**Background**

Warehouses and assembly plants move most pallets over short, repeated routes on one floor. Drivers are scarce for this work, and our customers want a truck that does it unattended among people on foot. We need a driverless low-lift pallet truck with a sensor mast. It picks a pallet up from the floor, carries it and sets it down on the floor.

**Goals**

- Carry 1,500 kg with the load centre 600 mm from the fork heel.
- Raise the pallet at least 80 mm off the floor, in under 4 s.
- Travel at 1.5 m/s on level floor, and climb 3% laden.
- Run 5 hours on a charge.
- Give the navigation sensor a free view all round, at least 1.7 m above the floor.
- Let a workshop change the drive tyre, the load rollers and the battery without taking the lift apart. Let staff move a truck that has lost power.

**Constraints**

- Pallets: 800 x 1,200 and 1,000 x 1,200 mm, open underneath, with 100 mm of entry height. The Euro pallet (EN 13698-1) is open from 72.5 to 300 mm on each side of its centre line.
- Truck: at most 1,900 mm long, 950 mm wide and 2,200 mm high, and at most 550 kg with its battery.
- Indoors, on dry concrete.
- ISO 3691-4 for driverless trucks. It must stop for people in its path, and anyone must be able to stop it by hand from either side.
- Where fingers can reach between the body and the moving fork frame, leave 25 mm (ISO 13854) or close the gap.
- 300 trucks a year, at a middle price for this class.
- We have a general machine and fabrication shop with sheet work, welding, machining, coating and assembly. Outside suppliers offer castings, forgings, extrusions, plastic and rubber parts, printing, gears, heat treatment and electronics.

The designer's answer:

**Where the weight goes**

I start with the wheels, because the pallet fixes half of them. Load rollers must hide in forks that enter a 100 mm gap, and they cannot steer there. Two driven wheels steered by their speed difference are therefore out: with fixed rollers over a metre behind them, any turn would drag the rollers sideways. One wheel in the nose both drives and steers, and a sprung castor on each side steadies the body.

The rollers stand 1,161 mm behind the drive axle with the forks down and 1,111 mm with them up. The load's centre is 907 mm behind it. I allow 480 kg for the truck, with its centre about 0.2 m behind the axle. Raised, the rollers carry 1,500 x 907/1,111 + 480 x 203/1,111 = 1,312 kg. One Ø80 roller per fork would carry 656 kg, so I put two in tandem on a rocking bogie, at 328 kg each. When the pallet has just left the floor the nose carries about 725 kg. The castors take 600 N each, which leaves 5.9 kN on the drive wheel.

**Fitting a drive under the battery**

An upright motor on the turntable is the usual answer. At this power it stands about 300 mm tall, and from the deck at 329 mm it would reach 630 mm. The battery begins at 560. Raised by 70, the battery would hit the plate at 850 that carries the mast. Moved back behind a motor of about Ø150, the battery would make the truck some 110 mm longer: still within the limit, but wider in every turn. So the motor goes inside the wheel.

The wheel is Ø230 x 75 with a bolt-on polyurethane tyre. Two large thin ball bearings carry it on the motor housing, one on each side of the tyre's middle. A bell brings the torque from a 24:1 planetary reducer through six elastic bushes, so the reducer carries no wheel load. With 2% rolling resistance, the 3% slope needs 1,980 x 9.81 x 0.05 x 0.115 = 112 N m. The motor gives 5.8 x 24 x 0.94 = 131 N m continuously and 315 at peak. At 3,000 rpm the truck runs at 1.5 m/s.

A spring-applied brake of 7 N m on the motor shaft gives 1.46 kN at the tyre. Laden, that is 0.74 m/s², or 1.5 m from full speed and 2.5 m down a 3% slope. Empty, it is 0.31 g, and 0.34 g if the truck comes out near 440 kg. I estimate that the load rollers lift at 0.52 g. Springs for 10 N m would stop the laden truck in 1.1 m on the level, but they reach 0.48 g empty, and that margin of 8% is less than a spring brake's torque can stray. At 7 N m the torque may stray upward by half. The 0.52 g is to be checked before release, once the truck's centre of mass is measured.

Steering at a standstill scrubs the tyre: 0.8 x 5.9 kN x 75/4 = 89 N m. A 400 W servo with a 40:1 gearhead and a 20:100 gear pair gives 200 N m at 90°/s. It has no holding brake, so without power the wheel can swivel. A stop button cuts this servo at speed too; whether the truck then keeps its line is to be worked out before release, and if it does not, the servo needs a brake.

**Lifting level with one ram**

The forks must rise while the rollers swing down by the same amount. A carriage on rails would rise level, but would still need a crank to drive the rollers. I use a parallelogram instead. Two upper links and a rocker, all 175 mm between pivots, swing 20° either side of level for 120 mm of lift. Short arms of 50.5 mm on the rocker push a rod to each roller arm.

One upright ram lifts the carriage directly, so its force is simply the weight raised. That is 1,500 kg plus about 140 kg of fork frame and linkage, or 16.1 kN. On a 50 mm bore this takes 82 bar; the relief valve opens at 110. A 5 l/min pump moves it at 42 mm/s. A check valve holds the load.

The linkage forces are higher. With the forks down, 6.2 kN under one fork acts 139.5 mm from the arm's pivot, and the rod acts at 32.6 mm, so each rod pushes with about 26 kN. A Ø30 rod 795 mm long buckles at about 130 kN; the short neck of Ø25 near its end takes a little off that. The rocker's main pivot carries an estimated 31 kN a side. On two bushes 25 x 20 that is 31 MPa, so the heavily loaded bushes get Ø25 pins. The rods' front pins pass through rod ends instead and stay at Ø20, like the rest. The linkage's pins are case-hardened and ground; the bogies' trunnions are tempered steel.

Each fork is a folded channel 180 wide, 560 over both. It lies from 100 to 280 mm off the centre line, inside the Euro pallet's 72.5 to 300. The tops are at 85 mm, and the tips taper to find the opening.

**Seeing and being stopped**

The safety scanner hangs head down in the nose and looks through an open slot 85 to 124 mm above the floor, over 213°. A rubber switch edge runs round below the slot. Nothing comparable looks backward past the pallet, so the safety controller holds the truck to 0.3 m/s forks first. Stop buttons sit in both shoulders, 913 mm up. The navigation lidar stands on a Ø60 x 6 tube, and its guard and the lamp's bracket end 5 mm below its window.

**Making 300 a year**

Plate dominates, and at this volume laser cutting and welding need jigs but no press tools. The body's side plates and drive deck are 19 mm, the base 12.7 and the rear wall 6.35. Most pivot seats are reamed after welding, those of the two frames while their sides are still open, and the faces for turntable, gear and motor are milled. The large covers are vacuum-formed ABS. The scanner pod and brake cover are small enough to mould. Pins, housings and shafts are turned. Motor, reducer, turntable, servo, ram, power pack, castors, rollers and, but for one small lamp board, the electronics are bought.

Lead batteries would store 2.5 kWh in about 70 kg, but used to half their depth they need twice that, and the truck would weigh about 580 kg. A lithium iron phosphate pack of 48 V and 52 Ah weighs 38 kg.

The motor's leads rise through the turntable's bore and are gripped at both ends, so steering only twists them. The fork sensors' leads hang in a loop inside the carriage, and the mast's leads run inside its tube.

**Putting it together and taking it apart**

The drive unit is built on the bench and bolted up under the deck. The fork frame gets its rocker, rods and arms before it is pinned to the body, where shims take up what the weldments leave. Then come mast, electrics, battery and hood.

The battery slides out level on to the lowered carriage. A roller comes off when its axle's two spring pins are driven out. For a new tyre, the nose is jacked up and the hub motor slides off its bracket and drops through the base plate. A pendant with its own cell, still to be designed, plugs into the rear wall and lifts the brake of a dead truck.

**Check against the brief**

- 1,500 kg at 600 mm: met by calculation in ram (82 of 110 bar), rods (26 of 130 kN) and bushes (31 MPa, where PTFE-lined ones take about 140 in slow motion). The welded forks, the load rollers and the drive tyre are to be proved under overload.
- Pallet lift: met. Fork tops reach 205 mm, so the pallet rises 105 mm, in about 3 s.
- 1.5 m/s: met nose first on a new tyre, with nothing to spare; a worn one needs more than 3,000 rpm, to be settled with the motor's maker. Forks first only 0.3 m/s.
- 3% laden: met, 112 of 131 N m. Over a crest the floor rises 0.03 x 1,161/4 = 8.7 mm under lowered forks that clear it by 10, so thresholds need the forks up.
- 5 hours: not shown, and to be tested. It allows 500 W on average, of which electronics take about 80, but laden travel takes 1,980 x 9.81 x 0.02 x 1.5 = 583 W at the tyre alone. The customers' share of empty runs and waiting has to be asked for; if it is too small, the battery must grow.
- Sensor view: met, from 1,936 mm. Mast sway in a hard stop is to be tested.
- Size: met, 1,708 x 841 x 1,988 mm of 1,900 x 950 x 2,200.
- Mass: met on the 480 kg estimate, of 550 allowed; to be weighed.
- Pallet fit: met, with 20 mm or more beside each fork and 15 above.
- Workshop changes: provided for; times to be tested. Moving a dead truck: provided for once the pendant exists.
- Dry indoor floors: met by choice of tyre and rollers. Full braking nose first needs a grip of at most 0.3 laden and about 0.5 empty, to be tested on dust.
- Stopping for people: provided for nose first. The scanner's field reaches 3 m. It stops the truck by the motor; if that fails, the brake alone uses 2.5 m of the field down a 3% slope, so the response times still have to be added up. Forks first there are only photocells in the fork tips and the low speed, which is the weak spot. This misses the brief: before release, safety-rated detectors must cover the full width of truck and load there and stop the truck. How they see past a load has to be worked out, and they may cost length. Stopping by hand from either side: provided for. ISO 3691-4 is to be proved by test.
- Finger gaps: (164/2 - 84.4 x 60/164.4) x 164.4/175 - 24 = 24.1 mm at the links, measured square to their edges. This misses the 25 mm: the links' openings must be 168 mm high instead of 164, which leaves 26.0 mm. The battery door's face leaves 30 - 4.8 = 25.2 mm with the forks up; welding can use up that margin, so it is to be measured on the built truck. The door's screw heads leave more, because the links swing the carriage outward in mid-lift. Its edge passes the lowest heads 23 mm up, √(175² - 37²) - √(175² - 60²) = 6.7 mm further from the wall, and 30 + 6.7 - 4.8 - 2.8 = 29.1 mm remain. Inside the carriage, the lugs on the ram's head come down to 6 mm above its barrel, only 72 mm below the carriage's top and so within a finger's length through the 30 mm gap in front. A steel sleeve on the ram's rod therefore covers the barrel's end over the whole stroke: it reaches 130 mm past that end with the forks down, and still 130 - 120 = 10 mm with them up. With the forks down its edge stops 6 mm above the hose's port, but that is 208 mm below the carriage's top, beyond a finger's length; whether a slim hand can follow through the gap is to be tested.
- Price: not costed; parts and shop hours at 300 a year have to be priced before release.

The model does not yet have two of the changes named above: it lacks the higher openings for the links and the safety-rated detectors for travel forks first.

design.py (build123d, millimetres) builds the pieces and their assembly, and ends with product, the parts list, where each made piece names the folder of its shop programs. Its other words: bodies: what moves as one, the first standing still; joins: how the copies of a body hold; joints: a tree, each at 0 in the pose drawn; stops: copies that meet at the end of a range; loops: pins that close a linkage; couples: gears, screws, belts and cables; rolls: how it runs on the floor; cables: drawn only; order: each copy with the way it comes from, and how far; show: about six seconds of the product at work; along: threaded on before the wire is fixed; carries: the load of its use; yearly: how many are made in a year; spec: the ratings, loads, sizes and flows of such a product; drives: what moves each axis; tools: tool points with their payload; unit: two parts of one bought reducer or screw. Part 1 of 5:

FILE: design.py
"""Driverless low-lift pallet truck. x runs to the right, y along the forks from the seam behind the cowl, z up."""

import functools
import math

from build123d import *


def polar(radius, angle, centre=(0, 0)):
    return (centre[0] + radius * math.cos(math.radians(angle)), centre[1] + radius * math.sin(math.radians(angle)))


def bearing(a, b):
    return math.degrees(math.atan2(b[1] - a[1], b[0] - a[0]))


def circle_of(pcd, count, first=0, centre=(0, 0)):
    return [polar(pcd / 2, first + 360 * k / count, centre) for k in range(count)]


def corners(x, y, centre=(0, 0)):
    return [(centre[0] + i * x, centre[1] + k * y) for i in (1, -1) for k in (1, -1)]


# ---- Stock and standards ----
T2, T3, T5, T6, T10, T13, T16, T19 = 1.52, 2.66, 4.76, 6.35, 9.53, 12.7, 15.88, 19.05  # sheet and plate gauges
BEND_R = {T3: 3, T5: 5, T6: 8}
PITCH = {3: 0.5, 4: 0.7, 5: 0.8, 6: 1, 8: 1.25}
CLEAR = {3: 3.4, 4: 4.5, 5: 5.5, 6: 6.6, 8: 9}
CAP_HEAD = {3: (5.5, 3, 2.5), 4: (7, 4, 3), 5: (8.5, 5, 4), 6: (10, 6, 5), 8: (13, 8, 6)}  # ISO 4762: across, high, key
BUTTON_HEAD = {4: (7.6, 2.2, 2.5), 5: (9.5, 2.75, 3), 6: (10.5, 3.3, 4), 8: (14, 4.4, 5)}  # ISO 7380
KEYWAY = {5: (3, 2.3), 6: (3.5, 2.8)}  # DIN 6885: depth in the shaft and in the hub
CLIP_T, CLIP_GROOVE, CLIP_SLOT = 1.2, {19: 18, 20: 19, 25: 23.9}, 1.3  # DIN 471, by the shaft
SMALL_WAY, LARGE_WAY, POLE_WAY, RIB = 14, 30, 40, 0.4  # holes for cable bushes, and how far a bush's rib is squeezed
PANEL_HOLE = 22.3  # IEC 60947-5-1
LEAD, PLAY, PRESS = 0.5, 0.04, 0.04  # lead-in chamfer; running and press fit on a diameter
DRAFT, FACING = 1, 1  # degrees in a mould; depth of a face that is milled on rolled plate
SIDES = (1, -1)  # right, left

# ---- Drive frame: one weldment ----
BACK_Y, ARCH_HALF, ARCH_FOOT, ARCH_TOP = 125, 396, 86, 1015
ARCH_CORNER = [(9400, 2.8), 4, (1200, 11.7), 4, (195, 67), 4, (1000, 8.5)]  # rolled radii with their angles, and flats
ARCH_HOLES, ARCH_HOLE_D = [(76, 798), (101, 231)], 12  # y, z; black plugs close them
HOOD_SCREW, ISOLATOR, STOP_BUTTON = (33, 632), (60, 713), (48, 913)  # y, z on the arch
WELL_D, WELL_DEEP, WELL_WALL, WELL_SUNK = 52, 22, 3, 2
RIM_W, RIM_TOP = 20, 960
WALL_Y, INSIDE_HALF = BACK_Y - T6, ARCH_HALF - T3
FLOOR_GAP, LEDGE_Z = 15, 137
BASE_Z = LEDGE_Z - T13
APRON_Y, APRON_CORNER = -266, [(225, 53), 8, (450, 37)]
LEDGE_Y, LEDGE_CORNER = -278, [(235, 53), 8, (450, 37)]
BUMPER_Z, BUMPER_H, BUMPER_DEEP, BUMPER_END = 50, 35, 27, 115
SLOT_Z = BUMPER_Z + BUMPER_H  # from here up to the ledge the nose is open, and the scanner sweeps 213 degrees
SLOT_HALF, SLOT_Y, SLOT_CORNER = 373, -195, [(88, 72), 191, (150, 18)]  # the slot's back wall, round castors and drive wheel
DECK_TOP, DECK_R, DECK_FLAT = 985, 1500, 20
DECK_PLAN = [(253, 0, 0), (-253, 0, 0), (-243, -18, 10), (-195, 10, 60), (0, 3445, 3500), (195, 10, 60), (243, -18, 10)]  # centres and radii
BUTTON_X, SELECTOR_X, KEY_X, CONTROLS_Y = (-207, -161), (-116, 163), 215, -24
TRACK = 225  # half the distance between the cheeks' middles; the upper links and the outer ribs lie in these planes
BETWEEN = TRACK - T19 / 2
SPINE_Z, PANEL_Y, PANEL_LOW, PANEL_HIGH = 850, -105, 345, 735  # top plate and electrical plate
PANEL_BACK = PANEL_Y + T6
CHEEK_Y, CHEEK_WINDOW, BASE_OPEN_Y = -140, (-20, 390, 100, 90), 10
CROSS_LOW, CROSS_HIGH = 245, 425
ROCKER_WAY = (TRACK + 30, CROSS_LOW - 3)  # half width and top of the rear wall's opening, which is open to the floor
SLING_EYE, SLING_EYE_D, SLING_EAR_R = (155, 860), 25, 28  # the cheeks' ears for slinging and towing, above the empty truck's centre of mass
JACK_X, JACK_NOTCH = 350, (50, 45)  # for toe jacks: width and top
CROSS_Y = WALL_Y - T19
DRIVE_DECK_Z, DRIVE_DECK_NOSE = 310, (100, -188)
DRIVE_DECK_TOP = DRIVE_DECK_Z + T19
BATTERY, BATTERY_Z = (400, 235, 205), 560  # width, height, depth; it slides out level on to the lowered carriage
BATTERY_STOP, BATTERY_EYE = 187, 90  # behind the door: the screw that stops it at the rear wall, and the thread for a lifting eye
DOOR, DOOR_Z = (476, 262), 693
DOOR_SCREWS_AT, BATTERY_SCREWS_AT = corners(TRACK, 105), corners(160, 80)
HANDLE_D, HANDLE_SPAN, HANDLE_CLEAR, HANDLE_R, HANDLE_AT = 12, 130, 50, 24, (90, 50)  # above the raised carriage
HANDLE_H = HANDLE_CLEAR + HANDLE_D / 2

# ---- Hood ----
HOOD_WALL, GLUE, HOOD_GAP = 3, 0.15, 0.5
# half width at the arch, depth of the nose, height
HULL_ROWS = [(394, 243, 90), (393, 244, 200), (391, 241, 340), (387, 229, 480), (379, 206, 630), (368, 178, 750), (354, 153, 830), (333, 127, 890), (305, 100, 935), (268, 74, 966), (220, 50, 987), (170, 32, 1000)]
# plan of the right half as shares of half width and depth, from the nose to behind the seam
HULL_PLAN = [(0, 1), (0.3, 0.97), (0.55, 0.89), (0.72, 0.775), (0.85, 0.57), (0.94, 0.31), (1, 0), (1.035, -0.35)]
SEAM_Z, SEAM_SLOPE = 178, 36  # the cowl's lower edge: height at the arch, climb toward the nose
STRIP_Z, STRIP_SLOPE = 171, 33  # lower edge of the lights
STRIP_X, INDICATOR_X = 274, 336
LIGHT_LEADS, LIGHT_LEAD_D = [(305, 290), (0, 340), (-305, 290)], 10  # x, z
SKIRT_TOP, SCANNER_NOTCH = 368, (206, 240, 25)  # width, top and corner radius; it passes over the scanner and its plug
SCOOP, SCOOP_CREASE, SCOOP_LEAN, SCOOP_FADE = 40, (371, LEDGE_Z), 23, 35  # recess round the scanner; it ends in a crease that leans inward from this x, z, and is so wide
INSERT_WINDOW = [(297, 428, 40), (330, 398, 30), (356, 398, 8), (346, 570, 1500), (329, 714, 8), (312, 714, 12), (288, 677, 80)]  # x, z and corner radius
INSERT_VIEW, INSERT_ACROSS, INSERT_HIGH, INSERT_WALL = 55, (18, 142), (386, 726), 2  # the inserts face this far round from the nose
BOSS_H, BOSS_REACH, BOSS_DEEP = 28, 46, 24
POD_ROOT, POD_FACE, POD_WALL = (-188, 114, 259, 40), (-274, 76, 238, 22), 4  # y, half width, top, corner radius
POD_FOOT, POD_FOOT_R, POD_EDGE_R = (122, -243), 17.5, 7
POD_WINDOW, POD_WINDOW_Z, BEZEL = (86, 38), 196, (122, 60)
BEZEL_SCREWS_AT = corners(52, 21)
BEZEL_BOSS = (6.5, 4.5)  # diameter and height
STATUS, STATUS_Y, STATUS_T = (65, 28), -246, 2
SCANNER, SCANNER_Y, SCANNER_EAR = (80, 78, 80), -227, (18, 24, 6)  # its case, which stands head down in the pod
SCANNER_HEAD_D, SCANNER_HEAD_L, SCANNER_WINDOW_D = 58, 48, (42, 47)  # the head hangs through the ledge into the slot
SCANNER_SCREWS_AT = [(side * (SCANNER[0] + SCANNER_EAR[0]) / 2, 0) for side in SIDES]
SCANNER_SOCKET_AT, M12_PLUG = (24, 58), (15, 45)  # y and z on its left side; diameter and length of a moulded plug

# ---- Steering ----
STEER = (0, -42)
SWING_R, STEER_RANGE, STOP_ANGLE = 146, 90, 125
WHEEL_WAY = [(116, -112, 10), (195, -60, 10), (195, 60, 10)]  # the base plate is open so far to either side: the hub motor slides off its bracket and drops out
MODULE, GEAR_TEETH, PINION_TEETH, BACKLASH, GEARHEAD_RATIO = 2.5, 100, 20, 0.15, 40
PINION = (STEER[0] - MODULE * (GEAR_TEETH + PINION_TEETH) / 2, STEER[1])
TABLE_BORE, TABLE_D, TABLE_H, TABLE_RACE, TABLE_INNER_PCD, TABLE_OUTER_PCD, TABLE_SINK = 90, 210, 25, 147.5, 112, 187, 8.6
HUB_H, HUB_SPIGOT, HUB_D, HUB_BORE = 6, 8, 136, 78
TABLE_Z = DRIVE_DECK_Z + FACING - HUB_H - TABLE_H
GEAR_H, GEAR_RIM, GEAR_BORE, GEAR_FOOT_D, GEAR_FLOOR = 23, 3, 110, 200, 9
GEAR_RELIEF = 1  # the ring gear bears on its foot alone; its rim stands clear of the swivel plate's rolled face
GEAR_Z = TABLE_Z - GEAR_H
SWIVEL_Z, SWIVEL_R, SWIVEL_HOLE, LUG_R = GEAR_Z - T19, 120, 120, 141
POST_W, POST_R, HOME_R, SWITCH_GAP = 40, 130.5, 136, 2
PINION_FACE, PINION_L, PINION_HUB_D, PINION_BORE = 27, 40, 36, 20
GEARHEAD, GEARHEAD_FLANGE, GEARHEAD_PILOT, GEARHEAD_PCD, SERVO = (80, 95), (90, 10), 80, 100, (60, 125)
PENNY_T = 1.5
DECK_CLAMPS_AT, SWIVEL_CLAMPS_AT, BRACKET_CLAMPS_AT = corners(130, 80, (-30, 0)), circle_of(220, 4), [(60, 100), (-60, 100)]  # these holes hold the plates on the mill
# The hub motor's leads are gripped by two glands, one in a plate that shuts the turntable above the tyre and one on the frame, and only twist between them
GLAND_WAY, GLAND_X, GLAND_TOP, GLAND_DEEP, GLAND_RIM = 50, -28, 496, 6, 3
LEAD_PLATE_D, LEAD_PLATE_TOP, LEAD_PLATE_SCREWS_AT = 150, GEAR_Z + GEAR_FLOOR + T3, circle_of(134, 3)
LEAD_BRACKET_W, LEAD_BRACKET_LOW, LEAD_BRACKET_SCREWS_AT = 70, 445, [(20, 457), (-20, 457)]

# ---- Hub motor; z runs along the axle from the tyre's middle ----
WHEEL_D, WHEEL_W, RIM_D, REDUCER_RATIO = 230, 75, 200, 24
TYRE_FLANGE, TYRE_BORE, RIM_THREAD_L = 6, 172, 14  # the steel band's flange, by which it is screwed to the rim
RIM_END = WHEEL_W / 2 - TYRE_FLANGE
MAIN_BEARING, MAIN_BALL_D, RACES_Z, FLOAT = (140, 175, 18), 10, (-34, 12), 0.3  # two 61828 carry and locate the wheel; their inner rings slide so far to a shoulder
# The bell passes on torque alone: its six elastic bushes stand round sleeves on the tyre's screws, with play for the pilots' offset
DRIVE_SLEEVE, DRIVE_BUSH, DRIVE_BUSH_FLANGE = (6.4, 10, 12), (10.3, 15, 10), (18, 1.5)
BELL_BACK, BELL_R = WHEEL_W / 2 + 2, 105
BEARING_6004, BEARING_6204 = (20, 42, 12, 27), (20, 47, 14, 28.6)  # bore, outside, width, inner ring
WAVE_WASHER = (35, 41.6, 2, 0.5)  # bore, outside, working height, sheet
BRAKE_FACE, FLANGE_BACK, FLANGE_FRONT, CAVITY_BACK, STATOR_BACK, STATOR_FRONT, HOUSING_END = -67, -56, -39, -51, -36, 24, 40
SHIELD_END, REDUCER_END, OUTPUT_END, BELL_END = 60, 108, 116, 126
STATOR_D, AIR_GAP_D, ROTOR_BORE, END_TURNS = 115, 70, 30, 8
FLANGE_D, FLANGE_PCD, SHIELD_PCD, REDUCER_PCD, OUTPUT_PCD, BELL_PCD = 184, 168, 128, 90, 60, 187.5
REDUCER_D, REDUCER_PILOT, OUTPUT_PILOT, SUN_BORE, SUN_BACK, SUN_END = 110, 70, 40, 14, 64, 85
BRAKE_D, BRAKE_L, BRAKE_PCD, BRAKE_BORE, BRAKE_DISC, BRAKE_HUB = 128, 48.4, 112, 19, 9, 20
RELEASE_SCREWS_AT = circle_of(BRAKE_PCD, 2)  # two M5 screws through these holes draw the armature off by hand
SEAL_D, SEAL_W = 35, 7
SHAFT_D, SHAFT_END, SHAFT_COLLAR = 25, -93, 4
RESOLVER, RESOLVER_Z, RESOLVER_PCD = (44, 66, 12), -53, 55  # bore, outside and width of its stator, which sits in a recess beside the bearing
BRAKE_KEY_Z, SUN_KEY_Z = -77.5, 75
MOTOR_LEAD_Z, MOTOR_LEAD_D, MOTOR_LEAD_PITCH, TERMINAL_R, PHASES = -47.5, 6, 8, 45, (-1, 0, 1)
HUB_LEADS = {-2: 4, **dict.fromkeys(PHASES, 5), 2: 4}  # place in the row and diameter: brake, phases, resolver
MOTOR_FLAT, MOTOR_SOCKET, MOTOR_SOCKET_BASE, MOTOR_PLUG_H = 86, (44, 12, 10), (60, 4), 15  # the connector stands on a flat of the flange
MOTOR_SOCKET_SCREWS_AT = [(26.5, 0), (-26.5, 0)]
COVER_R, COVER_L, COVER_WALL, COVER_NOTCH, COVER_DUCT = 70, 52, 3, 28, 84
BRACKET_R, BRACKET_HALF = 97, 90
HUB_FACE_D, GEAR_FACE_D, FLANGE_FACE_D = HUB_D + 4, GEAR_FOOT_D + 2, FLANGE_D + 2  # milled on drive deck, swivel plate and wheel bracket
FLANGE_SCREWS_AT, COVER_SCREWS_AT, BRAKE_SCREWS_AT = circle_of(FLANGE_PCD, 6), circle_of(FLANGE_PCD, 3, 30), circle_of(BRAKE_PCD, 3, 30)
SHIELD_SCREWS_AT, REDUCER_SCREWS_AT = circle_of(SHIELD_PCD, 12), circle_of(REDUCER_PCD, 8)
OUTPUT_SCREWS_AT, BELL_SCREWS_AT, RESOLVER_SCREWS_AT = circle_of(OUTPUT_PCD, 6), circle_of(BELL_PCD, 6), circle_of(RESOLVER_PCD, 2)
CASTOR, CASTOR_D, CASTOR_TRAIL, CASTOR_PLATE = (285, -45), 80, 35, (100, 85, 6)
CASTOR_SCREWS_AT = corners(40, 30)

# ---- Lift: points are (y, z) with the forks down ----
FORK_X = 190  # half the distance between the forks' middles; rocker levers, rods and arms lie about these planes
LIFT, LINK_L, LINK_RISE = 120, 175, 314
ROCKER_B = (205, 92)  # so high that drill and reamer pass over the base plate to the cheeks
ROCKER_A = (ROCKER_B[0] - math.sqrt(LINK_L**2 - (LIFT / 2) ** 2), ROCKER_B[1] + LIFT / 2)
LINK_A, LINK_B = ((y, z + LINK_RISE) for y, z in (ROCKER_A, ROCKER_B))
CRANK_L, CRANK_ANGLE, ROCKER_SWING = 50.5, -130.5, -2 * bearing(ROCKER_A, ROCKER_B)
CRANK, CRANK_RAISED = (polar(CRANK_L, CRANK_ANGLE + swing, ROCKER_B) for swing in (0, ROCKER_SWING))
ROCKER_TUBE, LINK_TUBE = (polar(50, bearing(b, a), b) for a, b in ((ROCKER_A, ROCKER_B), (LINK_A, LINK_B)))
ROCKER_TUBE_D, ROCKER_TUBE_WALL, SPACER_D = 40, 5, 25
RAM_FOOT, RAM_HEAD, RAM_BORE, RAM_D, RAM_EYE_W, RAM_PORT_Z = (195, 272), (195, 512), 50, 60, 19, 335
PIN_D, BUSH_D, BUSH_L = 20, 23, 15
MAIN_PIN_D, MAIN_BUSH_D, MAIN_BUSH_L = 25, 28, 20  # two bushes carry 31 kN at each main pivot, 27 at each arm's pivot and 26 at its eye: 31 MPa at most
ROCKER_BOSS_D, HEAD_RIM, HEAD_H = 40, 4, 2.5
# Two weldments meet with 2 mm or more to spare at each face; shims, chosen at assembly, take up the side play
SHIM_T, END_PLAY = 2, 0.3
PIVOT_SHIM, MAIN_SHIM = (20.1, 28, SHIM_T), (25.1, 35, SHIM_T)  # DIN 988
LEVER_IN, CLEVIS = 10, 12  # half the gap between two rocker levers, and between two link plates or lugs
LEVER_OUT, RIB_IN = LEVER_IN + T13, TRACK - FORK_X - T19 / 2
RIB_OUT = RIB_IN + T19
LINK_WAY = (2 * (CLEVIS + T13) + 9, 164)  # in the rear wall; 25 stay free above and below a link for fingers (ISO 13854)
ROLLER_D, ROLLER_W, ROLLER_PITCH, BOGIE_R = 80, 70, 84, 20
ARM_PIVOT, ARM_L, ARM_TUBE_D, ARM_TUBE_WALL = (980, 28), 140, 30, 4.5
ARM_EYE, ARM_TUBE, ARM_R, EYE_R, VENT_D = polar(35, 112, ARM_PIVOT), polar(38, 22, ARM_PIVOT), 20, 18.5, 4
BOGIE = (ARM_PIVOT[0] + math.sqrt(ARM_L**2 - (ROLLER_D / 2 - ARM_PIVOT[1]) ** 2), ROLLER_D / 2)
SHIM = (20.1, 28, 1)  # DIN 988
BOGIE_X, ARM_X = ROLLER_W / 2 + SHIM[2], 46.5  # inner faces of the bogie and arm plates
CLOCK_HOLE, CLOCK_AT = (3, 4), (0, 6)  # a punch in this hole turns a pin or an axle into line
SPRING_PIN_D, SPRING_PIN_L, SPRING_PIN_TAPER = 4, 30, 0.75  # ISO 8752; with two of them driven out, a roller's axle slides out
AXLE_WAY, TRUNNION_L, TRUNNION_HEAD = 22, 16.5, 1.5  # the front axle's way through the arm; depth of the trunnion's countersunk head
SLEEVE_D, ROD_D, ROD_END_L, ROD_ENGAGED, ROD_THREAD_L = 2 * EYE_R, 30, 77, 25, 48
ROD_NECK_D, ROD_NECK_L, ROD_WINDOW = 25, 80, (40, 76)  # the neck passes over the arm's pin; width and top of the rod's way through the bulkhead
ROD_EYE, ROD_BALL = (53, 13), (29, 16)  # ISO 12240-4 series E, size 20: diameter and width
ROD_L = math.dist(CRANK, ARM_EYE)
# Each headed pin slides in and takes a circlip, over a shim of 0.5 to 3.5 that is chosen to suit the weldment
LUG_PLAY = 0.25  # the ram's lugs are reamed loose, and a jig holds them in line to 0.2
HEADED_PINS = {  # size, play and the width of what it passes
    "Link pin": (PIN_D, PLAY, 2 * (CLEVIS + T13)),
    "Ram pin": (PIN_D, LUG_PLAY, 2 * (CLEVIS + T13)),
    "Crank pin": (PIN_D, PLAY, 2 * LEVER_OUT),
    "Rocker pin": (PIN_D, PLAY, LEVER_OUT + RIB_OUT),
    "Main pin": (MAIN_PIN_D, PLAY, 2 * RIB_OUT),
}
PIN_GRIP = {name: width + SHIM_T + END_PLAY for name, (_, _, width) in HEADED_PINS.items()}
# A spring pin in the plate stands in a notch of the head, so that the pin turns in its bush only; its direction from each pivot
KEEPER_L, KEEPER_PROUD, NOTCH_D = 14, 2.5, 5.5
KEEPER_R = {d: d / 2 + HEAD_RIM + 0.5 for d in (PIN_D, MAIN_PIN_D)}
KEEPER_WAY = {a: bearing(a, b) for a, b in ((ROCKER_A, ROCKER_B), (CRANK, ROCKER_B), (LINK_A, LINK_B), (LINK_B, LINK_A))} | {RAM_FOOT: 135, RAM_HEAD: -20, ROCKER_B: 45}

# ---- Fork carriage ----
FORK_Y, FORK_L, FORK_W, FORK_TOP, FORK_LOW = 265, 1150, 180, 85, 10  # 560 over both forks, for the 600 between the outer blocks of an EN 13698-1 pallet
FORK_INSIDE = FORK_W / 2 - T6
# The roller arm's pins do not turn in their seats and are unbroken between them; in each seat a set screw stands in a pocket of the pin
PLAIN_PINS = {"Arm pin": (FORK_INSIDE - T16 / 2, 86), "Eye pin": (ARM_X + T19 / 2, 65)}  # from the middle to a pocket and to an end
PIN_POCKET, PIN_SCREW_L, ARM_SCREW_WAY, EYE_SCREW_WAY = (9, 4.5), 10, -90, 200
NOSE_L, SWEEP_L, SWEEP_Z = 20, 110, 45
TIP_L, TIP_ANGLE = 110, 13  # each side of a tip closes in by 25
FORK_END = FORK_Y + FORK_L
TIP_Y = FORK_END - NOSE_L - TIP_L
FORK_WINDOWS = [(950, 1008, 138), (1045, 1186, 112)]  # from, to and width; the arm's eyes swing up into the first
NOSE_PLATE_Y, PHOTOCELL_Z, PALLET_CELL, PALLET_CELL_SUNK = 1375, 62, (-50, 130), 3
CONDUIT_D, CONDUIT_BORE, CONDUIT_END = 10, 6, 1270
CONDUIT = polar(BEND_R[T6] - CONDUIT_D / 2, 45, (FORK_INSIDE - BEND_R[T6], FORK_TOP - T6 - BEND_R[T6]))
FINGER_GAP = 30  # to the rear wall, which leaves the 25 of ISO 3691-1 at the battery door
CARRIAGE_Y, CARRIAGE_HALF, CARRIAGE_TOP = BACK_Y + FINGER_GAP, 310, BATTERY_Z
BULKHEAD_Y, CARRIAGE_UNDER = FORK_Y - T19, CARRIAGE_TOP - T19
SIDE_WAY = 40  # pins and circlips pass through the carriage's sides
SIDE_GUARD_GAP, SIDE_GUARD = 4, (50, CARRIAGE_TOP + LIFT + 20)  # depth and top of the plates that shut the finger gap from the sides

# ---- Pole, screen and head ----
POLE_Y, POLE_D, POLE_WALL, POLE_JOINT, HEAD_Z = 57, 60, 6, 1245, 1858
POLE_FOOT = SPINE_Z + T13
POLE_FLOAT, GROMMET_RIM, GROMMET_T, GROMMET_BORE = 5, 4, 1.5, 58.5  # the collar alone places the pole; a rubber lip spans the gap round it in the arch
COLLAR_D, COLLAR_L, COLLAR_SCREWS = 70, 100, (65, 85)
SCREEN, SCREEN_GLASS, SCREEN_AT, SCREEN_TILT = (280, 195, 34), (232, 132), (-82, 1407), 9
SCREEN_BACK = polar(SCREEN[2], -SCREEN_TILT, SCREEN_AT)
HOLDER_LOW, HOLDER_HIGH, HOLDER_W, HOLDER_R = 1335, 1512, 96, 38
HOLDER_RIB_X, HOLDER_RIB_Y, HOLDER_RIB_H = 32, (-10, 64), (4, 18)  # at its front and its back
VESA_AT = corners(37.5, 37.5)  # VESA 75, M4
POLE_PORTS = [(1390, -90), (1838, -90), (1842, 0), (1842, 180)]  # height, direction
HEAD_PLATE, HEAD_TONGUE, HEAD_TOP = (265, 200), (100, 18), HEAD_Z + T5
GUARD_HALF, GUARD_TOP, GUARD_L, GUARD_FOOT, GUARD_OPENING = 97, 1931, 160, 24, (140, 112)
GUARD_SCREWS_AT = corners(112, 62)
LIDAR_Y, LIDAR_D, LIDAR_HOOD_Z, LIDAR_TOP, LIDAR_PLATE, LIDAR_POST = -15, 84, 1936, 1988, (155, 110), 20
LIDAR_Z = HEAD_TOP + LIDAR_POST + T5
LIDAR_POSTS_AT, LIDAR_SCREWS_AT = corners(66, 44), circle_of(60, 3, 90)
LAMP, LAMP_Y, LAMP_Z, LAMP_BRACKET_W = (34, 26, 16), -97, 1914, 44  # lamp and bracket end level with the guard, under the lidar's window
LAMP_SCREWS_AT, LAMP_WAY, LAMP_WINDOW = [(11, 0), (-11, 0)], 8, (0, -25, 28, 12)
LAMP_GUSSET = (18, 66)  # foot and height
CAMERA, CAMERA_AT, CAMERA_TILT, CAMERA_WEB_Y = (151, 50, 30), (-104, 1799), 33, -45
CAMERA_CHEEK = [(-96, HEAD_Z, 0), (-119, 1811, 7), (-94, 1788, 7), (-66, 1797, 7), (-55, 1812, 0), (CAMERA_WEB_Y + 5, 1812, 0), (CAMERA_WEB_Y + 5, HEAD_Z, 0)]
CAMERA_SCREWS_AT = (-13, 13)
CAMERA_SLOT, CAMERA_HOLE_X, CAMERA_HOLE_D = (106, 14), -62, 9  # in the bracket's web
SENSOR, SENSOR_PIVOT, SENSOR_HANG, SENSOR_TILT, SENSOR_BRACKET_W = (44, 28, 50), (113, 22, 1831), (-11, -32), 51, 34

# ---- Electrics and hydraulics ----
# face that carries it, middle (x, z), width, height and depth, sockets on its lower and its upper edge
UNITS = {
    "Traction drive": (PANEL_Y, (-148, 410), (150, 110, 55), (0, 6)),
    "Power block": (PANEL_Y, (-5, 410), (110, 110, 50), (0, 8)),
    "Steering drive": (PANEL_Y, (99, 410), (90, 110, 50), (0, 6)),
    "Converter": (PANEL_Y, (182, 410), (70, 110, 50), (0, 4)),
    "Safety controller": (PANEL_Y, (-150, 655), (130, 100, 45), (10, 4)),
    "Navigation controller": (PANEL_Y, (15, 655), (190, 100, 45), (11, 6)),
    "Main fuse": (WALL_Y, (-285, 760), (60, 70, 35), (1, 1)),
    "Contactor": (WALL_Y, (-315, 450), (90, 70, 60), (2, 2)),
    "Control fuse": (WALL_Y, (-325, 555), (50, 50, 30), (1, 1)),
}
UNIT_EAR, UNIT_BASE, SOCKET_PITCH, SOCKET_L = 12, 4, 20, 8
PANEL_WINDOW = (-45, 525, 140, 84, 20)  # x, z, width, height, corner radius
PANEL_SCREWS_AT = [(side * TRACK, z) for side in SIDES for z in (480, 720)]
BOARD, BOARD_AT, BOARD_POST = (96, 76, 1.6), (170, 655), 10
BOARD_SCREWS_AT = corners(43, 33)
# x, y and the direction of the mouth: supply, control, light strip, left and right indicator, fan, pump
BOARD_TERMINALS = [(-25, -32, -90), (10, -32, -90), (-30, 32, 90), (-10, 32, 90), (10, 32, 90), (30, 32, 90), (42, 10, 0)]
SPEAKER_AT, SPEAKER_PITCH = (-330, 320), 53
FAN_AT, FAN_PITCH, FAN_T, FAN_GUARD_T = (300, 740), 71.5, 25, 4
LIFT_SWITCHES_AT = [(-275, CARRIAGE_UNDER + 9 + rise) for rise in (0, LIFT)]
CHARGE_AT, CHARGE_PITCH, CHARGE_PAD, CHARGE_PAD_PITCH = (-350, 220), 100, (40, 24, 7), 56  # the empty truck backs on to a charger beside its left fork
CHARGE_SOCKET_AT, CHARGE_SOCKET, CHARGE_SOCKET_FLANGE, CHARGE_SOCKET_PITCH = (-150, 905), (29, 36), (64, 40, 4), 48  # for a charger's lead, by hand
SERVICE_AT, SERVICE_THREAD, SERVICE_TAIL = (150, 905), 16, 15  # M12 socket for the pendant, which also lifts the brake of a truck without power
PACK_AT, PACK_MANIFOLD, PACK_PITCH, PACK_PORT = (315, 320), (110, 60, 104), 82, (280, RAM_PORT_Z)
PACK_SCREWS_AT = [(side * PACK_PITCH / 2, -15) for side in SIDES]
FORK_LEADS_AT, LEAD_CLIP_AT = (-100, 490), (-80, 360)
LEAD_CLIP_BORE, BAND_W, BAND_T, LINER_T, LEAD_CLIP_LEGS, LEAD_CLIP_SCREW = 9, 12, 0.8, 1.5, 1.8, 13
LEAD_CLIP_R = LEAD_CLIP_BORE / 2 + LINER_T + BAND_T
LEAD_CLIP_THREAD = (LEAD_CLIP_AT[0] + LEAD_CLIP_SCREW, LEAD_CLIP_AT[1])


# ---- Turned sections: corners (radius, z) or (radius, z, chamfer), anticlockwise ----
SEAT_R, SHOULDER_R, RACE_R = MAIN_BEARING[0] / 2, 75, MAIN_BEARING[1] / 2
RACE_BACK, RACE_FRONT, RIM_RIB = RACES_Z[0] - FLOAT, RACES_Z[1] + MAIN_BEARING[2] + FLOAT, (RACES_Z[0] + MAIN_BEARING[2], RACES_Z[1])
SMALL_R, SMALL_W = BEARING_6004[1] / 2 + 0.01, BEARING_6004[2]  # both outer rings slide, under the wave washer
BELL_FLANGE = BELL_BACK + DRIVE_BUSH[2]
RUN_R, SHAFT_SEAT, AXLE_SEAT = (PIN_D - PLAY) / 2, 10.005, 9.99  # a pin in its bush; k5 under a bearing that turns with its shaft, g6 under one that stands
HUB_SEAT, BRAKE_CLIP, BRAKE_GROOVE = BRAKE_BORE / 2 - 0.01, BRAKE_FACE - BRAKE_HUB, CLIP_GROOVE[BRAKE_BORE]
SHAFT_R, RECESS_R, SHIELD_FLOOR = (SHAFT_D - PLAY) / 2, (RESOLVER[1] + PLAY) / 2, HOUSING_END + SMALL_W + WAVE_WASHER[2]
ROD_REACH = ROD_L - ROD_END_L + ROD_ENGAGED  # from the rod's threaded end to the sleeve's axis
WELL_SECTION = [(PANEL_HOLE / 2, 0), (WELL_D / 2, 0, 1), (WELL_D / 2, WELL_DEEP), (WELL_D / 2 - WELL_WALL, WELL_DEEP, LEAD), (WELL_D / 2 - WELL_WALL, WELL_WALL), (PANEL_HOLE / 2, WELL_WALL)]
COLLAR_SECTION = [(POLE_D / 2 + 0.15, 0, LEAD), (COLLAR_D / 2, 0, 1), (COLLAR_D / 2, COLLAR_L, 1), (POLE_D / 2 + 0.15, COLLAR_L, 1)]
HUB_SECTION = [
    (HUB_BORE / 2, -HUB_SPIGOT, 2), ((TABLE_BORE - PLAY) / 2, -HUB_SPIGOT, LEAD), ((TABLE_BORE - PLAY) / 2, 0), (HUB_D / 2, 0, LEAD),
    (HUB_D / 2, HUB_H, LEAD), ((TABLE_BORE - PLAY) / 2, HUB_H), ((TABLE_BORE - PLAY) / 2, HUB_H + HUB_SPIGOT, LEAD), (HUB_BORE / 2, HUB_H + HUB_SPIGOT, 2),
]
GEAR_SECTION = [
    (GEAR_BORE / 2, -5, 1), (SWIVEL_HOLE / 2 - PLAY, -5, LEAD), (SWIVEL_HOLE / 2 - PLAY, -FACING), (GEAR_FOOT_D / 2, -FACING), (GEAR_FOOT_D / 2, GEAR_RELIEF),
    (MODULE * (GEAR_TEETH / 2 + 1), GEAR_RELIEF, 1), (MODULE * (GEAR_TEETH / 2 + 1), GEAR_H + GEAR_RIM, 1),
    (TABLE_D / 2 + PLAY / 2, GEAR_H + GEAR_RIM, LEAD), (TABLE_D / 2 + PLAY / 2, GEAR_H), (TABLE_RACE / 2 + 6, GEAR_H), (TABLE_RACE / 2 + 6, GEAR_FLOOR), (GEAR_BORE / 2, GEAR_FLOOR, 1),
]
PINION_SECTION = [
    (PINION_BORE / 2, 0, LEAD), (MODULE * (PINION_TEETH / 2 + 1), 0, 1), (MODULE * (PINION_TEETH / 2 + 1), PINION_FACE, 1),
    (PINION_HUB_D / 2, PINION_FACE), (PINION_HUB_D / 2, PINION_L, LEAD), (PINION_BORE / 2, PINION_L, LEAD),
]
HOUSING_SECTION = [
    (SMALL_R - 2.5, BRAKE_FACE, LEAD), (SEAT_R - PLAY, BRAKE_FACE, 1), (SEAT_R - PLAY, FLANGE_BACK), (FLANGE_D / 2, FLANGE_BACK, 1), (FLANGE_D / 2, FLANGE_FRONT, 1),
    (SHOULDER_R, FLANGE_FRONT), (SHOULDER_R, RACE_BACK, LEAD), (SEAT_R - PLAY / 2, RACE_BACK), (SEAT_R - PLAY / 2, HOUSING_END, 1),
    (STATOR_D / 2, HOUSING_END, 1), (STATOR_D / 2, STATOR_BACK), (50, STATOR_BACK, LEAD), (50, CAVITY_BACK), (RECESS_R, CAVITY_BACK, LEAD), (RECESS_R, RESOLVER_Z),
    (SMALL_R, RESOLVER_Z, LEAD), (SMALL_R, RESOLVER_Z - SMALL_W), (SMALL_R - 2.5, RESOLVER_Z - SMALL_W),
]
SHIELD_SECTION = [
    (SEAT_R, RACE_FRONT, 1), (SHOULDER_R, RACE_FRONT, LEAD), (SHOULDER_R, SHIELD_END, 1), ((REDUCER_PILOT - PLAY) / 2, SHIELD_END), ((REDUCER_PILOT - PLAY) / 2, SHIELD_END + 3, LEAD),
    (SEAL_D / 2, SHIELD_END + 3, 1), (SEAL_D / 2, SHIELD_FLOOR), (SMALL_R, SHIELD_FLOOR), (SMALL_R, HOUSING_END, LEAD), (SEAT_R, HOUSING_END),
]
SHAFT_SECTION = [
    (0, SHAFT_END), (HUB_SEAT, SHAFT_END, LEAD),
    (HUB_SEAT, BRAKE_CLIP - CLIP_SLOT), (BRAKE_GROOVE / 2, BRAKE_CLIP - CLIP_SLOT), (BRAKE_GROOVE / 2, BRAKE_CLIP), (HUB_SEAT, BRAKE_CLIP), (HUB_SEAT, BRAKE_FACE - 1), (SHAFT_SEAT, BRAKE_FACE), (SHAFT_SEAT, RESOLVER_Z),
    (SHAFT_R, RESOLVER_Z, 0.3), (SHAFT_R, STATOR_BACK - SHAFT_COLLAR), (18, STATOR_BACK - SHAFT_COLLAR, LEAD), (18, STATOR_BACK, LEAD), ((ROTOR_BORE - PLAY) / 2, STATOR_BACK), ((ROTOR_BORE - PLAY) / 2, STATOR_FRONT, LEAD),
    (SHAFT_R, STATOR_FRONT), (SHAFT_R, HOUSING_END, 0.3), (SHAFT_SEAT, HOUSING_END), (SHAFT_SEAT, SUN_BACK, 1), (SUN_BORE / 2 - 0.01, SUN_BACK), (SUN_BORE / 2 - 0.01, SUN_END, LEAD), (0, SUN_END),
]
RIM_SECTION = [
    (RACE_R - 0.01, -WHEEL_W / 2, 1), ((RIM_D - PLAY) / 2, -WHEEL_W / 2, 1), ((RIM_D - PLAY) / 2, RIM_END, 1), (RACE_R - 0.01, RIM_END, 1),
    (RACE_R - 0.01, RIM_RIB[1]), (RACE_R - 4.5, RIM_RIB[1]), (RACE_R - 4.5, RIM_RIB[0]), (RACE_R - 0.01, RIM_RIB[0]),
]
BELL_SECTION = [
    (SHOULDER_R + 3, BELL_BACK, 1), (BELL_R, BELL_BACK, LEAD), (BELL_R, BELL_FLANGE, 1), (SHOULDER_R + 8, BELL_FLANGE), (SHOULDER_R + 8, 68), (64, 88), (64, BELL_END, 2),
    (OUTPUT_PILOT / 2, BELL_END, LEAD), (OUTPUT_PILOT / 2, OUTPUT_END, LEAD), (58, OUTPUT_END), (58, 86), (SHOULDER_R + 3, 65),
]
SLEEVE_SECTION = [(MAIN_BUSH_D / 2, LEAD - ARM_X, LEAD), (SLEEVE_D / 2, LEAD - ARM_X, LEAD), (SLEEVE_D / 2, ARM_X - LEAD, LEAD), (MAIN_BUSH_D / 2, ARM_X - LEAD, LEAD)]
ROD_SECTION = [
    (0, 0), (10, 0, 1.2), (10, ROD_THREAD_L - 4), (8.8, ROD_THREAD_L - 4), (8.8, ROD_THREAD_L), (ROD_D / 2, ROD_THREAD_L, 2),
    (ROD_D / 2, ROD_REACH - ROD_NECK_L - 10), (ROD_NECK_D / 2, ROD_REACH - ROD_NECK_L), (ROD_NECK_D / 2, ROD_REACH - 13), (0, ROD_REACH - 13),
]
AXLE_SECTION = [(0, -BOGIE_X - T10), (AXLE_SEAT, -BOGIE_X - T10, LEAD), (AXLE_SEAT, BOGIE_X + T10, LEAD), (0, BOGIE_X + T10)]
TRUNNION_SECTION = [
    (0, -T10), (PIN_D / 2 + TRUNNION_HEAD - 0.3, -T10), (PIN_D / 2 + TRUNNION_HEAD - 0.3, 0.3 - T10), ((PIN_D + PRESS) / 2, TRUNNION_HEAD - PRESS / 2 - T10),
    ((PIN_D + PRESS) / 2, -LEAD), (RUN_R, 0), (RUN_R, TRUNNION_L, LEAD), (0, TRUNNION_L),
]


def pin_section(name):
    """From the head's underside: a relief for the grinding wheel, the shank and the circlip's groove."""
    (d, play, _), grip = HEADED_PINS[name], PIN_GRIP[name]
    head, shank, groove, end = d / 2 + HEAD_RIM, (d - play) / 2, CLIP_GROOVE[d] / 2, grip + CLIP_SLOT + 2.3
    return [(0, -HEAD_H), (head, -HEAD_H, LEAD), (head, 0), (groove, 0), (groove, 2), (shank, 2), (shank, grip), (groove, grip), (groove, grip + CLIP_SLOT), (shank, grip + CLIP_SLOT), (shank, end, LEAD), (0, end)]


def plain_pin_section(name):
    shank, end = (MAIN_PIN_D - PLAY) / 2, PLAIN_PINS[name][1]
    return [(0, -end), (shank, -end, 1), (shank, end, 1), (0, end)]


# ---- Outlines ----
UP, DOWN = (Align.CENTER, Align.CENTER, Align.MIN), (Align.CENTER, Align.CENTER, Align.MAX)


def facing_up(edges):
    face = Face(Wire.combine(edges)[0])
    return face if face.normal_at().Z > 0 else -face


def belt(circles):
    """The face that a belt encloses when it runs anticlockwise round circles (x, y, radius); a negative radius lies outside."""
    normals = [bearing(a, b) - math.degrees(math.acos((a[2] - b[2]) / math.dist(a[:2], b[:2]))) for a, b in zip(circles, circles[1:] + circles[:1])]
    edges = []
    for k, (circle, following) in enumerate(zip(circles, circles[1:] + circles[:1])):
        if circle[2]:
            way = math.copysign(1, circle[2])
            turn = way * (way * (normals[k] - normals[k - 1]) % 360)
            edges.append(Edge.make_three_point_arc(*(polar(circle[2], normals[k - 1] + turn * share, circle) for share in (0, 0.5, 1))))
        edges.append(Edge.make_line(polar(circle[2], normals[k], circle), polar(following[2], normals[k], following)))
    return facing_up(edges)


def walk(start, heading, steps, left=0):
    """Edges of a path of straights (a length) and bends (radius, angle; + turns left), shifted to its left."""
    at, edges = polar(left, heading + 90, start), []
    for step in steps:
        if isinstance(step, tuple):
            turn = math.copysign(90, step[1])
            radius = step[0] - math.copysign(1, step[1]) * left
            centre = polar(radius, heading + turn, at)
            middle, end = (polar(radius, heading - turn + step[1] * share, centre) for share in (0.5, 1))
            edges.append(Edge.make_three_point_arc(at, middle, end))
            heading += step[1]
        else:
            end = polar(step, heading, at)
            edges.append(Edge.make_line(at, end))
        at = end
    return edges


def strip(path, thick, left=0):
    """The section of a bent strip that lies to the left of the path (start, heading, steps)."""
    a, b = walk(*path, left), walk(*path, left + thick)
    return facing_up([*a, *b, Edge.make_line(a[0] @ 0, b[0] @ 0), Edge.make_line(a[-1] @ 1, b[-1] @ 1)])


def folded(points, thick):
    """The section of a sheet that is folded at the points and lies to their left."""
    steps, used = [], 0
    for a, b, c in zip(points, points[1:], points[2:]):
        turn = (bearing(b, c) - bearing(a, b) + 180) % 360 - 180
        radius = BEND_R[thick] + thick * (turn > 0)
        setback = radius * math.tan(math.radians(abs(turn) / 2))
        steps += [math.dist(a, b) - used - setback, (radius, turn)]
        used = setback
    return strip((points[0], bearing(*points[:2]), [*steps, math.dist(*points[-2:]) - used]), thick)


def bow(half, foot, crown, corner):
    """A symmetric U from foot to crown, 2 x half wide, that runs anticlockwise; corner lists the bends from a leg to the crown."""
    way = 1 if crown > foot else -1
    reach = walk((0, 0), 90, corner)[-1] @ 1
    leg = abs(crown - foot) - reach.Y
    return (way * half, foot), way * 90, [leg, *corner, 2 * (half + reach.X), *corner[::-1], leg]


def enclosed(path, inset=0):
    """The area inside a U-shaped path."""
    edges = walk(*path, inset)
    return facing_up([*edges, Edge.make_line(edges[0] @ 0, edges[-1] @ 1)])


def chamfered(points):
    """The corners (r, z) or (r, z, chamfer) of a turned section as plain points."""
    plain = []
    for before, point, after in zip(points[-1:] + points, points, points[1:] + points[:1]):
        plain += [polar(point[2], bearing(point, other), point) for other in (before, after)] if len(point) > 2 else [point]
    return plain


def lathe_section(points):
    return Plane.XZ * Face(Wire.make_polygon(chamfered(points)))


def gear_outline(teeth):
    """Involute teeth of 20 degrees, one of them on +x."""
    pitch = MODULE * teeth / 2
    base, tip, root = pitch * math.cos(math.radians(20)), pitch + MODULE, pitch - 1.25 * MODULE
    involute = lambda r: math.tan(math.acos(min(1, base / r))) - math.acos(min(1, base / r))
    half = lambda r: math.degrees((math.pi * MODULE / 2 - BACKLASH) / (2 * pitch) + involute(pitch) - involute(r))
    low, edges = max(base, root), []
    for k in range(teeth):
        flank = lambda way, r: polar(r, 360 * k / teeth + way * half(r))
        for way in SIDES:
            edges.append(Edge.make_three_point_arc(*(flank(way, r) for r in (low, (low + tip) / 2, tip))))
            if root < low:
                edges.append(Edge.make_line(flank(way, root), flank(way, low)))
        edges += [Edge.make_line(flank(-1, tip), flank(1, tip)), Edge.make_line(flank(1, root), polar(root, 360 * (k + 1) / teeth - half(root)))]
    return facing_up(edges)


# ---- Holes: each goes down from the present locations ----
def hole(d, depth):
    Cylinder(d / 2, depth, align=DOWN, mode=Mode.SUBTRACT)


def seat(d, depth):
    hole(d, depth)
    Cone(d / 2, d / 2 + LEAD, LEAD, align=DOWN, mode=Mode.SUBTRACT)


def through_seat(d, thick):
    """With a lead-in at both faces."""
    seat(d, thick)
    with Locations(Pos(0, 0, -thick) * Rot(180, 0, 0)):
        seat(d, thick)


def blind_thread(size, depth):
    hole(size, depth)
    hole(size - PITCH[size], depth + 2 * PITCH[size])


def holes(points, d):
    """Round holes in the sketch that is being drawn."""
    with Locations(*points):
        Circle(d / 2, mode=Mode.SUBTRACT)


def window(x, y, width, height, radius):
    with Locations((x, y)):
        RectangleRounded(width, height, radius, mode=Mode.SUBTRACT)


def span(x, y, z):
    """The block between three pairs of limits."""
    return Solid.make_box(x[1] - x[0], y[1] - y[0], z[1] - z[0], Plane((x[0], y[0], z[0])))


def rolled_cut(face, radius, depth):
    """What the laser takes out of a sheet that is afterwards rolled to this radius along x."""
    return Solid.make_loft([(Pos(0, 0, z) * face.transform_geometry(Matrix([[1 + z / radius, 0, 0, 0], [0, 1, 0, 0], [0, 0, 1, 0]]))).outer_wire() for z in (1, -depth)], ruled=True)


# ---- Places ----
FLIP = Rot(180, 0, 0)
ARCH = bow(ARCH_HALF, ARCH_FOOT, ARCH_TOP, ARCH_CORNER)
APRON = bow(INSIDE_HALF, BACK_Y, APRON_Y, APRON_CORNER)
SLOT_WALL = bow(SLOT_HALF, 0, SLOT_Y, SLOT_CORNER)


def sideways(x, point=(0, 0)):
    """For pieces drawn in (y, z); their z runs toward +x."""
    return Location(Plane((x, *point), x_dir=(0, 1, 0), z_dir=(1, 0, 0)))


def frontal(y, point=(0, 0)):
    """For pieces drawn in (x, z); their z runs toward -y."""
    return Location(Plane((point[0], y, point[1]), x_dir=(1, 0, 0), z_dir=(0, -1, 0)))


def keepers(seats):
    """Where the keepers stand beside the headed pins among these seats (y, z, diameter)."""
    return [polar(KEEPER_R[d], KEEPER_WAY[y, z], (y, z)) for y, z, d in seats if d in KEEPER_R and (y, z) in KEEPER_WAY]


def radial(radius, direction, z=0):
    """Beside the z axis, with z pointing away from it."""
    return Pos(*polar(radius, direction), z) * Rot(0, 0, direction) * Rot(0, 90, 0)


def pattern(place, points, z=0, flipped=False):
    return [place * Pos(*point, z) * (FLIP if flipped else Pos()) for point in points]


def shifted(points, by):
    return [(x + by[0], y + by[1], *rest) for x, y, *rest in points]


def on_arch(y, z, side=1):
    """On the arch's outside, with z along its normal and x up its slope."""
    edge = next(e for e in walk(*ARCH) if (e @ 1).Y >= z)
    at = edge.find_intersection_points(Axis((0, z, 0), (1, 0, 0)))[0]
    up = edge.tangent_at(at)
    return Location(Plane((side * at.X, y, z), x_dir=(side * up.X, 0, up.Y), z_dir=(side * up.Y, 0, -up.X)))


def on_deck(x):
    lean = math.copysign(math.degrees(math.asin((abs(x) - DECK_FLAT / 2) / DECK_R)), x)
    return Pos(math.copysign(DECK_FLAT / 2, x), CONTROLS_Y, DECK_TOP - DECK_R) * Rot(0, lean, 0) * Pos(0, 0, DECK_R)


def inside_apron(edge, share):
    """On the apron's inside at the bumper's height, with z pointing inward."""
    path = walk(*APRON, T6)[edge]
    return Location(Plane(path @ share + Vector(0, 0, BUMPER_Z + BUMPER_H / 2), x_dir=(0, 0, 1), z_dir=Vector(0, 0, 1).cross(path % share)))


def unit_screws(name):
    width, height, _ = UNITS[name][2]
    x = (width - UNIT_EAR) / 2
    return corners(x, height / 2 - UNIT_EAR) if width > 120 else [(x, 0), (-x, 0)]


def unit_sockets(name):
    """The places of a unit's sockets, those of its lower edge first."""
    (width, height, _), counts = UNITS[name][2:]
    places = []
    for edge, count in zip((-1, 1), counts):
        row = min(count, (width - 2 * UNIT_EAR) // SOCKET_PITCH)
        places += [Pos((k % row - (row - 1) / 2) * SOCKET_PITCH, edge * height / 2, 15 + k // row * SOCKET_PITCH) * Rot(-edge * 90, 0, 0) for k in range(count)]
    return places


UNIT_PLACE = {name: frontal(row[0], row[1]) for name, row in UNITS.items()}
WELLS = [on_arch(*STOP_BUTTON, side) * Pos(0, 0, -WELL_SUNK - WELL_DEEP) for side in SIDES]

STOPS = [well * Pos(0, 0, WELL_WALL) for well in WELLS]
CONTROLS = [on_deck(x) for x in (*BUTTON_X, *SELECTOR_X, KEY_X)]
ISOLATOR_PLACE = on_arch(*ISOLATOR, -1)
HOOD_SCREWS = [on_arch(*HOOD_SCREW, side) for side in SIDES]
ARCH_PLUGS = [on_arch(*at, side) for at in ARCH_HOLES for side in SIDES]
BUMPER_SCREWS = [inside_apron(*where) for where in ((0, 0.5), (3, 0.3), (4, 0.5), (5, 0.7), (8, 0.5))]
GEARHEAD_SCREWS_AT, HUB_SCREWS_AT, TABLE_SCREWS_AT = circle_of(GEARHEAD_PCD, 4, 45), circle_of(TABLE_INNER_PCD, 6), circle_of(TABLE_OUTER_PCD, 6)
SPEAKER_SCREWS_AT, FAN_SCREWS_AT = corners(SPEAKER_PITCH / 2, SPEAKER_PITCH / 2)[::3], corners(FAN_PITCH / 2, FAN_PITCH / 2)[::3]
CHARGE_SCREWS_AT = [(0, side * CHARGE_PITCH / 2) for side in SIDES]
CHARGE_SOCKET_SCREWS_AT = [(side * CHARGE_SOCKET_PITCH / 2, 0) for side in SIDES]
POD_SCREWS_AT = [(side * POD_FOOT[0], POD_FOOT[1]) for side in SIDES]
CASTORS_AT = [(side * CASTOR[0], CASTOR[1]) for side in SIDES]

BUMPER_LEAD = inside_apron(0, 0.2)
BUMPER_WAY = (BUMPER_LEAD.position.X + 35, BUMPER_LEAD.position.Y)
SERVO_SOCKETS = [Pos(SERVO[0] / 2, 0, GEARHEAD[1] + z) * Rot(0, 90, 0) for z in (75, 105)]  # power, encoder
PINION_KEY, BRAKE_KEY, SUN_KEY = (Pos(d / 2 - KEYWAY[width][0], 0, z) * Rot(0, 90, 0) for d, width, z in ((PINION_BORE, 6, PINION_L / 2), (BRAKE_BORE, 6, BRAKE_KEY_Z), (SUN_BORE, 5, SUN_KEY_Z)))


# ---- Drive frame ----
def make_arch():
    with BuildPart() as arch:
        with BuildSketch(Plane.XZ):
            add(strip(ARCH, T3))
        extrude(amount=-BACK_Y)
        with Locations((0, POLE_Y, ARCH_TOP)):
            hole(POLE_D + 2 * POLE_FLOAT, 10)
        for places, d in ((HOOD_SCREWS, CLEAR[5]), ([ISOLATOR_PLACE], PANEL_HOLE), (ARCH_PLUGS, ARCH_HOLE_D)):
            with Locations(*places):
                hole(d, 10)
        with Locations(*[on_arch(*STOP_BUTTON, side) for side in SIDES]):
            add(rolled_cut(Face(Wire([Edge.make_ellipse(WELL_D / 2 + 0.7, WELL_D / 2 + 0.1)])), ARCH_CORNER[4][0], 8), mode=Mode.SUBTRACT)
    return arch.part


def make_arch_rim():
    ears = [(place.position.X, place.position.Z) for place in HOOD_SCREWS]
    with BuildPart() as rim:
        with BuildSketch():
            add(enclosed(ARCH, T3 + RIM_W))
            Rectangle(4 * ARCH_HALF, 2 * RIM_TOP, mode=Mode.INTERSECT)
            holes(ears, 2 * (BOSS_DEEP + RIM_W))
        opening = extrude(amount=T3, mode=Mode.PRIVATE)
        with BuildSketch():
            add(enclosed(ARCH, T3))
            Rectangle(4 * ARCH_HALF, 2 * LEDGE_Z, mode=Mode.SUBTRACT)
            for ear in ears:  # the hood's bosses pass here
                window(*ear, 2 * BOSS_DEEP + 4, BOSS_H + 2, 2)
        extrude(amount=T3)
        add(opening, mode=Mode.SUBTRACT)
    return rim.part


def make_stop_well():
    with BuildPart() as well:
        revolve(lathe_section(WELL_SECTION), Axis.Z)
    return well.part


def make_control_deck():
    half = math.degrees(math.asin(DECK_PLAN[0][0] / DECK_R)) + 1
    start = polar(DECK_R, 90 - half, (DECK_FLAT / 2, -DECK_R))
    with BuildPart() as deck:
        with BuildSketch(Plane.XZ):
            add(strip((start, 180 - half, [(DECK_R, half), DECK_FLAT, (DECK_R, half)]), T3))
        extrude(amount=80, both=True)
        add(rolled_cut(belt(DECK_PLAN), DECK_R, 40), mode=Mode.INTERSECT)
        with Locations(*[Pos(0, 0, -DECK_TOP) * place for place in CONTROLS]):
            hole(PANEL_HOLE, 10)
    return deck.part


WALL_THREADS = {
    4: shifted(SPEAKER_SCREWS_AT, SPEAKER_AT) + shifted(FAN_SCREWS_AT, FAN_AT) + shifted(CHARGE_SOCKET_SCREWS_AT, CHARGE_SOCKET_AT),
    5: [at for name, row in UNITS.items() if row[0] == WALL_Y for at in shifted(unit_screws(name), row[1])] + shifted(CHARGE_SCREWS_AT, CHARGE_AT) + shifted(DOOR_SCREWS_AT, (0, DOOR_Z)),
    12: LIFT_SWITCHES_AT,
    SERVICE_THREAD: [SERVICE_AT],
}


def make_rear_wall():
    with BuildPart() as wall:
        with BuildSketch():
            add(enclosed(ARCH, T3))
            Rectangle(4 * ARCH_HALF, 2 * BASE_Z, mode=Mode.SUBTRACT)
            with Locations((0, FLOOR_GAP)):
                Rectangle(2 * (INSIDE_HALF - T6), BASE_Z - FLOOR_GAP, align=UP[1:])
            window(0, 0, 2 * ROCKER_WAY[0], 2 * ROCKER_WAY[1], 8)
            window(0, 0, 70, 2 * (CROSS_HIGH - 3), 5)  # for the ram's lugs
            for side in SIDES:
                window(side * TRACK, LINK_A[1], *LINK_WAY, 5)
                window(side * TRACK, SLING_EYE[1], T19 + 2, 2 * SLING_EAR_R + 2, 1)
                window(side * JACK_X, 0, JACK_NOTCH[0], 2 * JACK_NOTCH[1], 5)
            window(0, BATTERY_Z + (BATTERY[1] + 3) / 2, BATTERY[0] + 6, BATTERY[1] + 3, 3)
            holes([PACK_PORT, FORK_LEADS_AT, CHARGE_AT, CHARGE_SOCKET_AT], LARGE_WAY)
            holes(shifted(PACK_SCREWS_AT, PACK_AT), CLEAR[8])
            for size, points in WALL_THREADS.items():
                holes(points, size)
            for at, lengths in ((FAN_AT, (44, 66, 72, 66, 44)), (SPEAKER_AT, (30, 50, 30))):
                for k, length in enumerate(lengths):
                    with Locations((at[0], at[1] + 14 * (k - len(lengths) // 2))):
                        SlotOverall(length, 7, mode=Mode.SUBTRACT)
        extrude(amount=T6)
    return wall.part


def make_side_guard():
    with BuildPart() as guard:
        with BuildSketch():
            depth, top = SIDE_GUARD
            add(belt([(BACK_Y, FLOOR_GAP, 0), (BACK_Y + depth - 10, FLOOR_GAP + 10, 10), (BACK_Y + depth - 10, top - 10, 10), (BACK_Y, top, 0)]))
        extrude(amount=T5)
    return guard.part


def slot_plan():
    """An area that takes in the apron as far as the arch, where it ends square to the sheet."""
    centre = walk(*APRON)[1].arc_center
    end = polar(2 * APRON_CORNER[0][0], math.degrees(math.asin(-centre.Y / APRON_CORNER[0][0])), (-centre.X, centre.Y))
    with BuildSketch() as plan:
        Polygon((centre.X, centre.Y), (-end[0], end[1]), (-end[0], 2 * APRON_Y), (end[0], 2 * APRON_Y), end, (-centre.X, centre.Y), align=None)
    return plan.face()


def make_apron():
    with BuildPart() as apron:
        with BuildSketch(Plane.XY.offset(FLOOR_GAP)):
            add(strip(APRON, T6))
        extrude(amount=BASE_Z - FLOOR_GAP)
        with BuildSketch(Plane.XY.offset(SLOT_Z - T5)):
            add(slot_plan())
        extrude(amount=BASE_Z, mode=Mode.SUBTRACT)
        with Locations(*[place * Pos(0, 0, 1) for place in BUMPER_SCREWS]):
            hole(CLEAR[6], 10)
        with Locations(BUMPER_LEAD):
            hole(SMALL_WAY, T6)
    return apron.part


def make_slot_floor():
    """It lies on the apron's edge and carries the slot's wall."""
    with BuildPart() as floor:
        with BuildSketch():
            add(enclosed(APRON))
            add(slot_plan(), mode=Mode.INTERSECT)
            add(enclosed(bow(SLOT_HALF, BACK_Y, SLOT_Y, SLOT_CORNER), T5), mode=Mode.SUBTRACT)
        extrude(amount=T5)
    return floor.part


def make_slot_wall():
    with BuildPart() as wall:
        with BuildSketch():
            add(strip(SLOT_WALL, T5))
        extrude(amount=BASE_Z - SLOT_Z)
    return wall.part


BASE_THREADS = {5: shifted(SCANNER_SCREWS_AT, (0, SCANNER_Y)), 6: POD_SCREWS_AT, 8: [at for castor in CASTORS_AT for at in shifted(CASTOR_SCREWS_AT, castor)]}


def make_base_plate():
    with BuildPart() as base:
        with BuildSketch():
            add(enclosed(bow(INSIDE_HALF, WALL_Y, LEDGE_Y, LEDGE_CORNER)))
            add(belt(shifted([(0, 0, SWING_R), *WHEEL_WAY, *[(-x, y, r) for x, y, r in WHEEL_WAY[::-1]]], STEER)), mode=Mode.SUBTRACT)
            window(0, BASE_OPEN_Y + 100, 2 * ROCKER_WAY[0], 200, 8)
            holes([BUMPER_WAY], SMALL_WAY)
            holes([(0, SCANNER_Y)], SCANNER_HEAD_D + 1)
            for size, points in BASE_THREADS.items():
                holes(points, size)
        extrude(amount=T13)
    return base.part


CHEEK_THREADS = [Location(Plane((PANEL_BACK, z, T19 / 2), z_dir=(-1, 0, 0))) for x, z in PANEL_SCREWS_AT if x > 0]
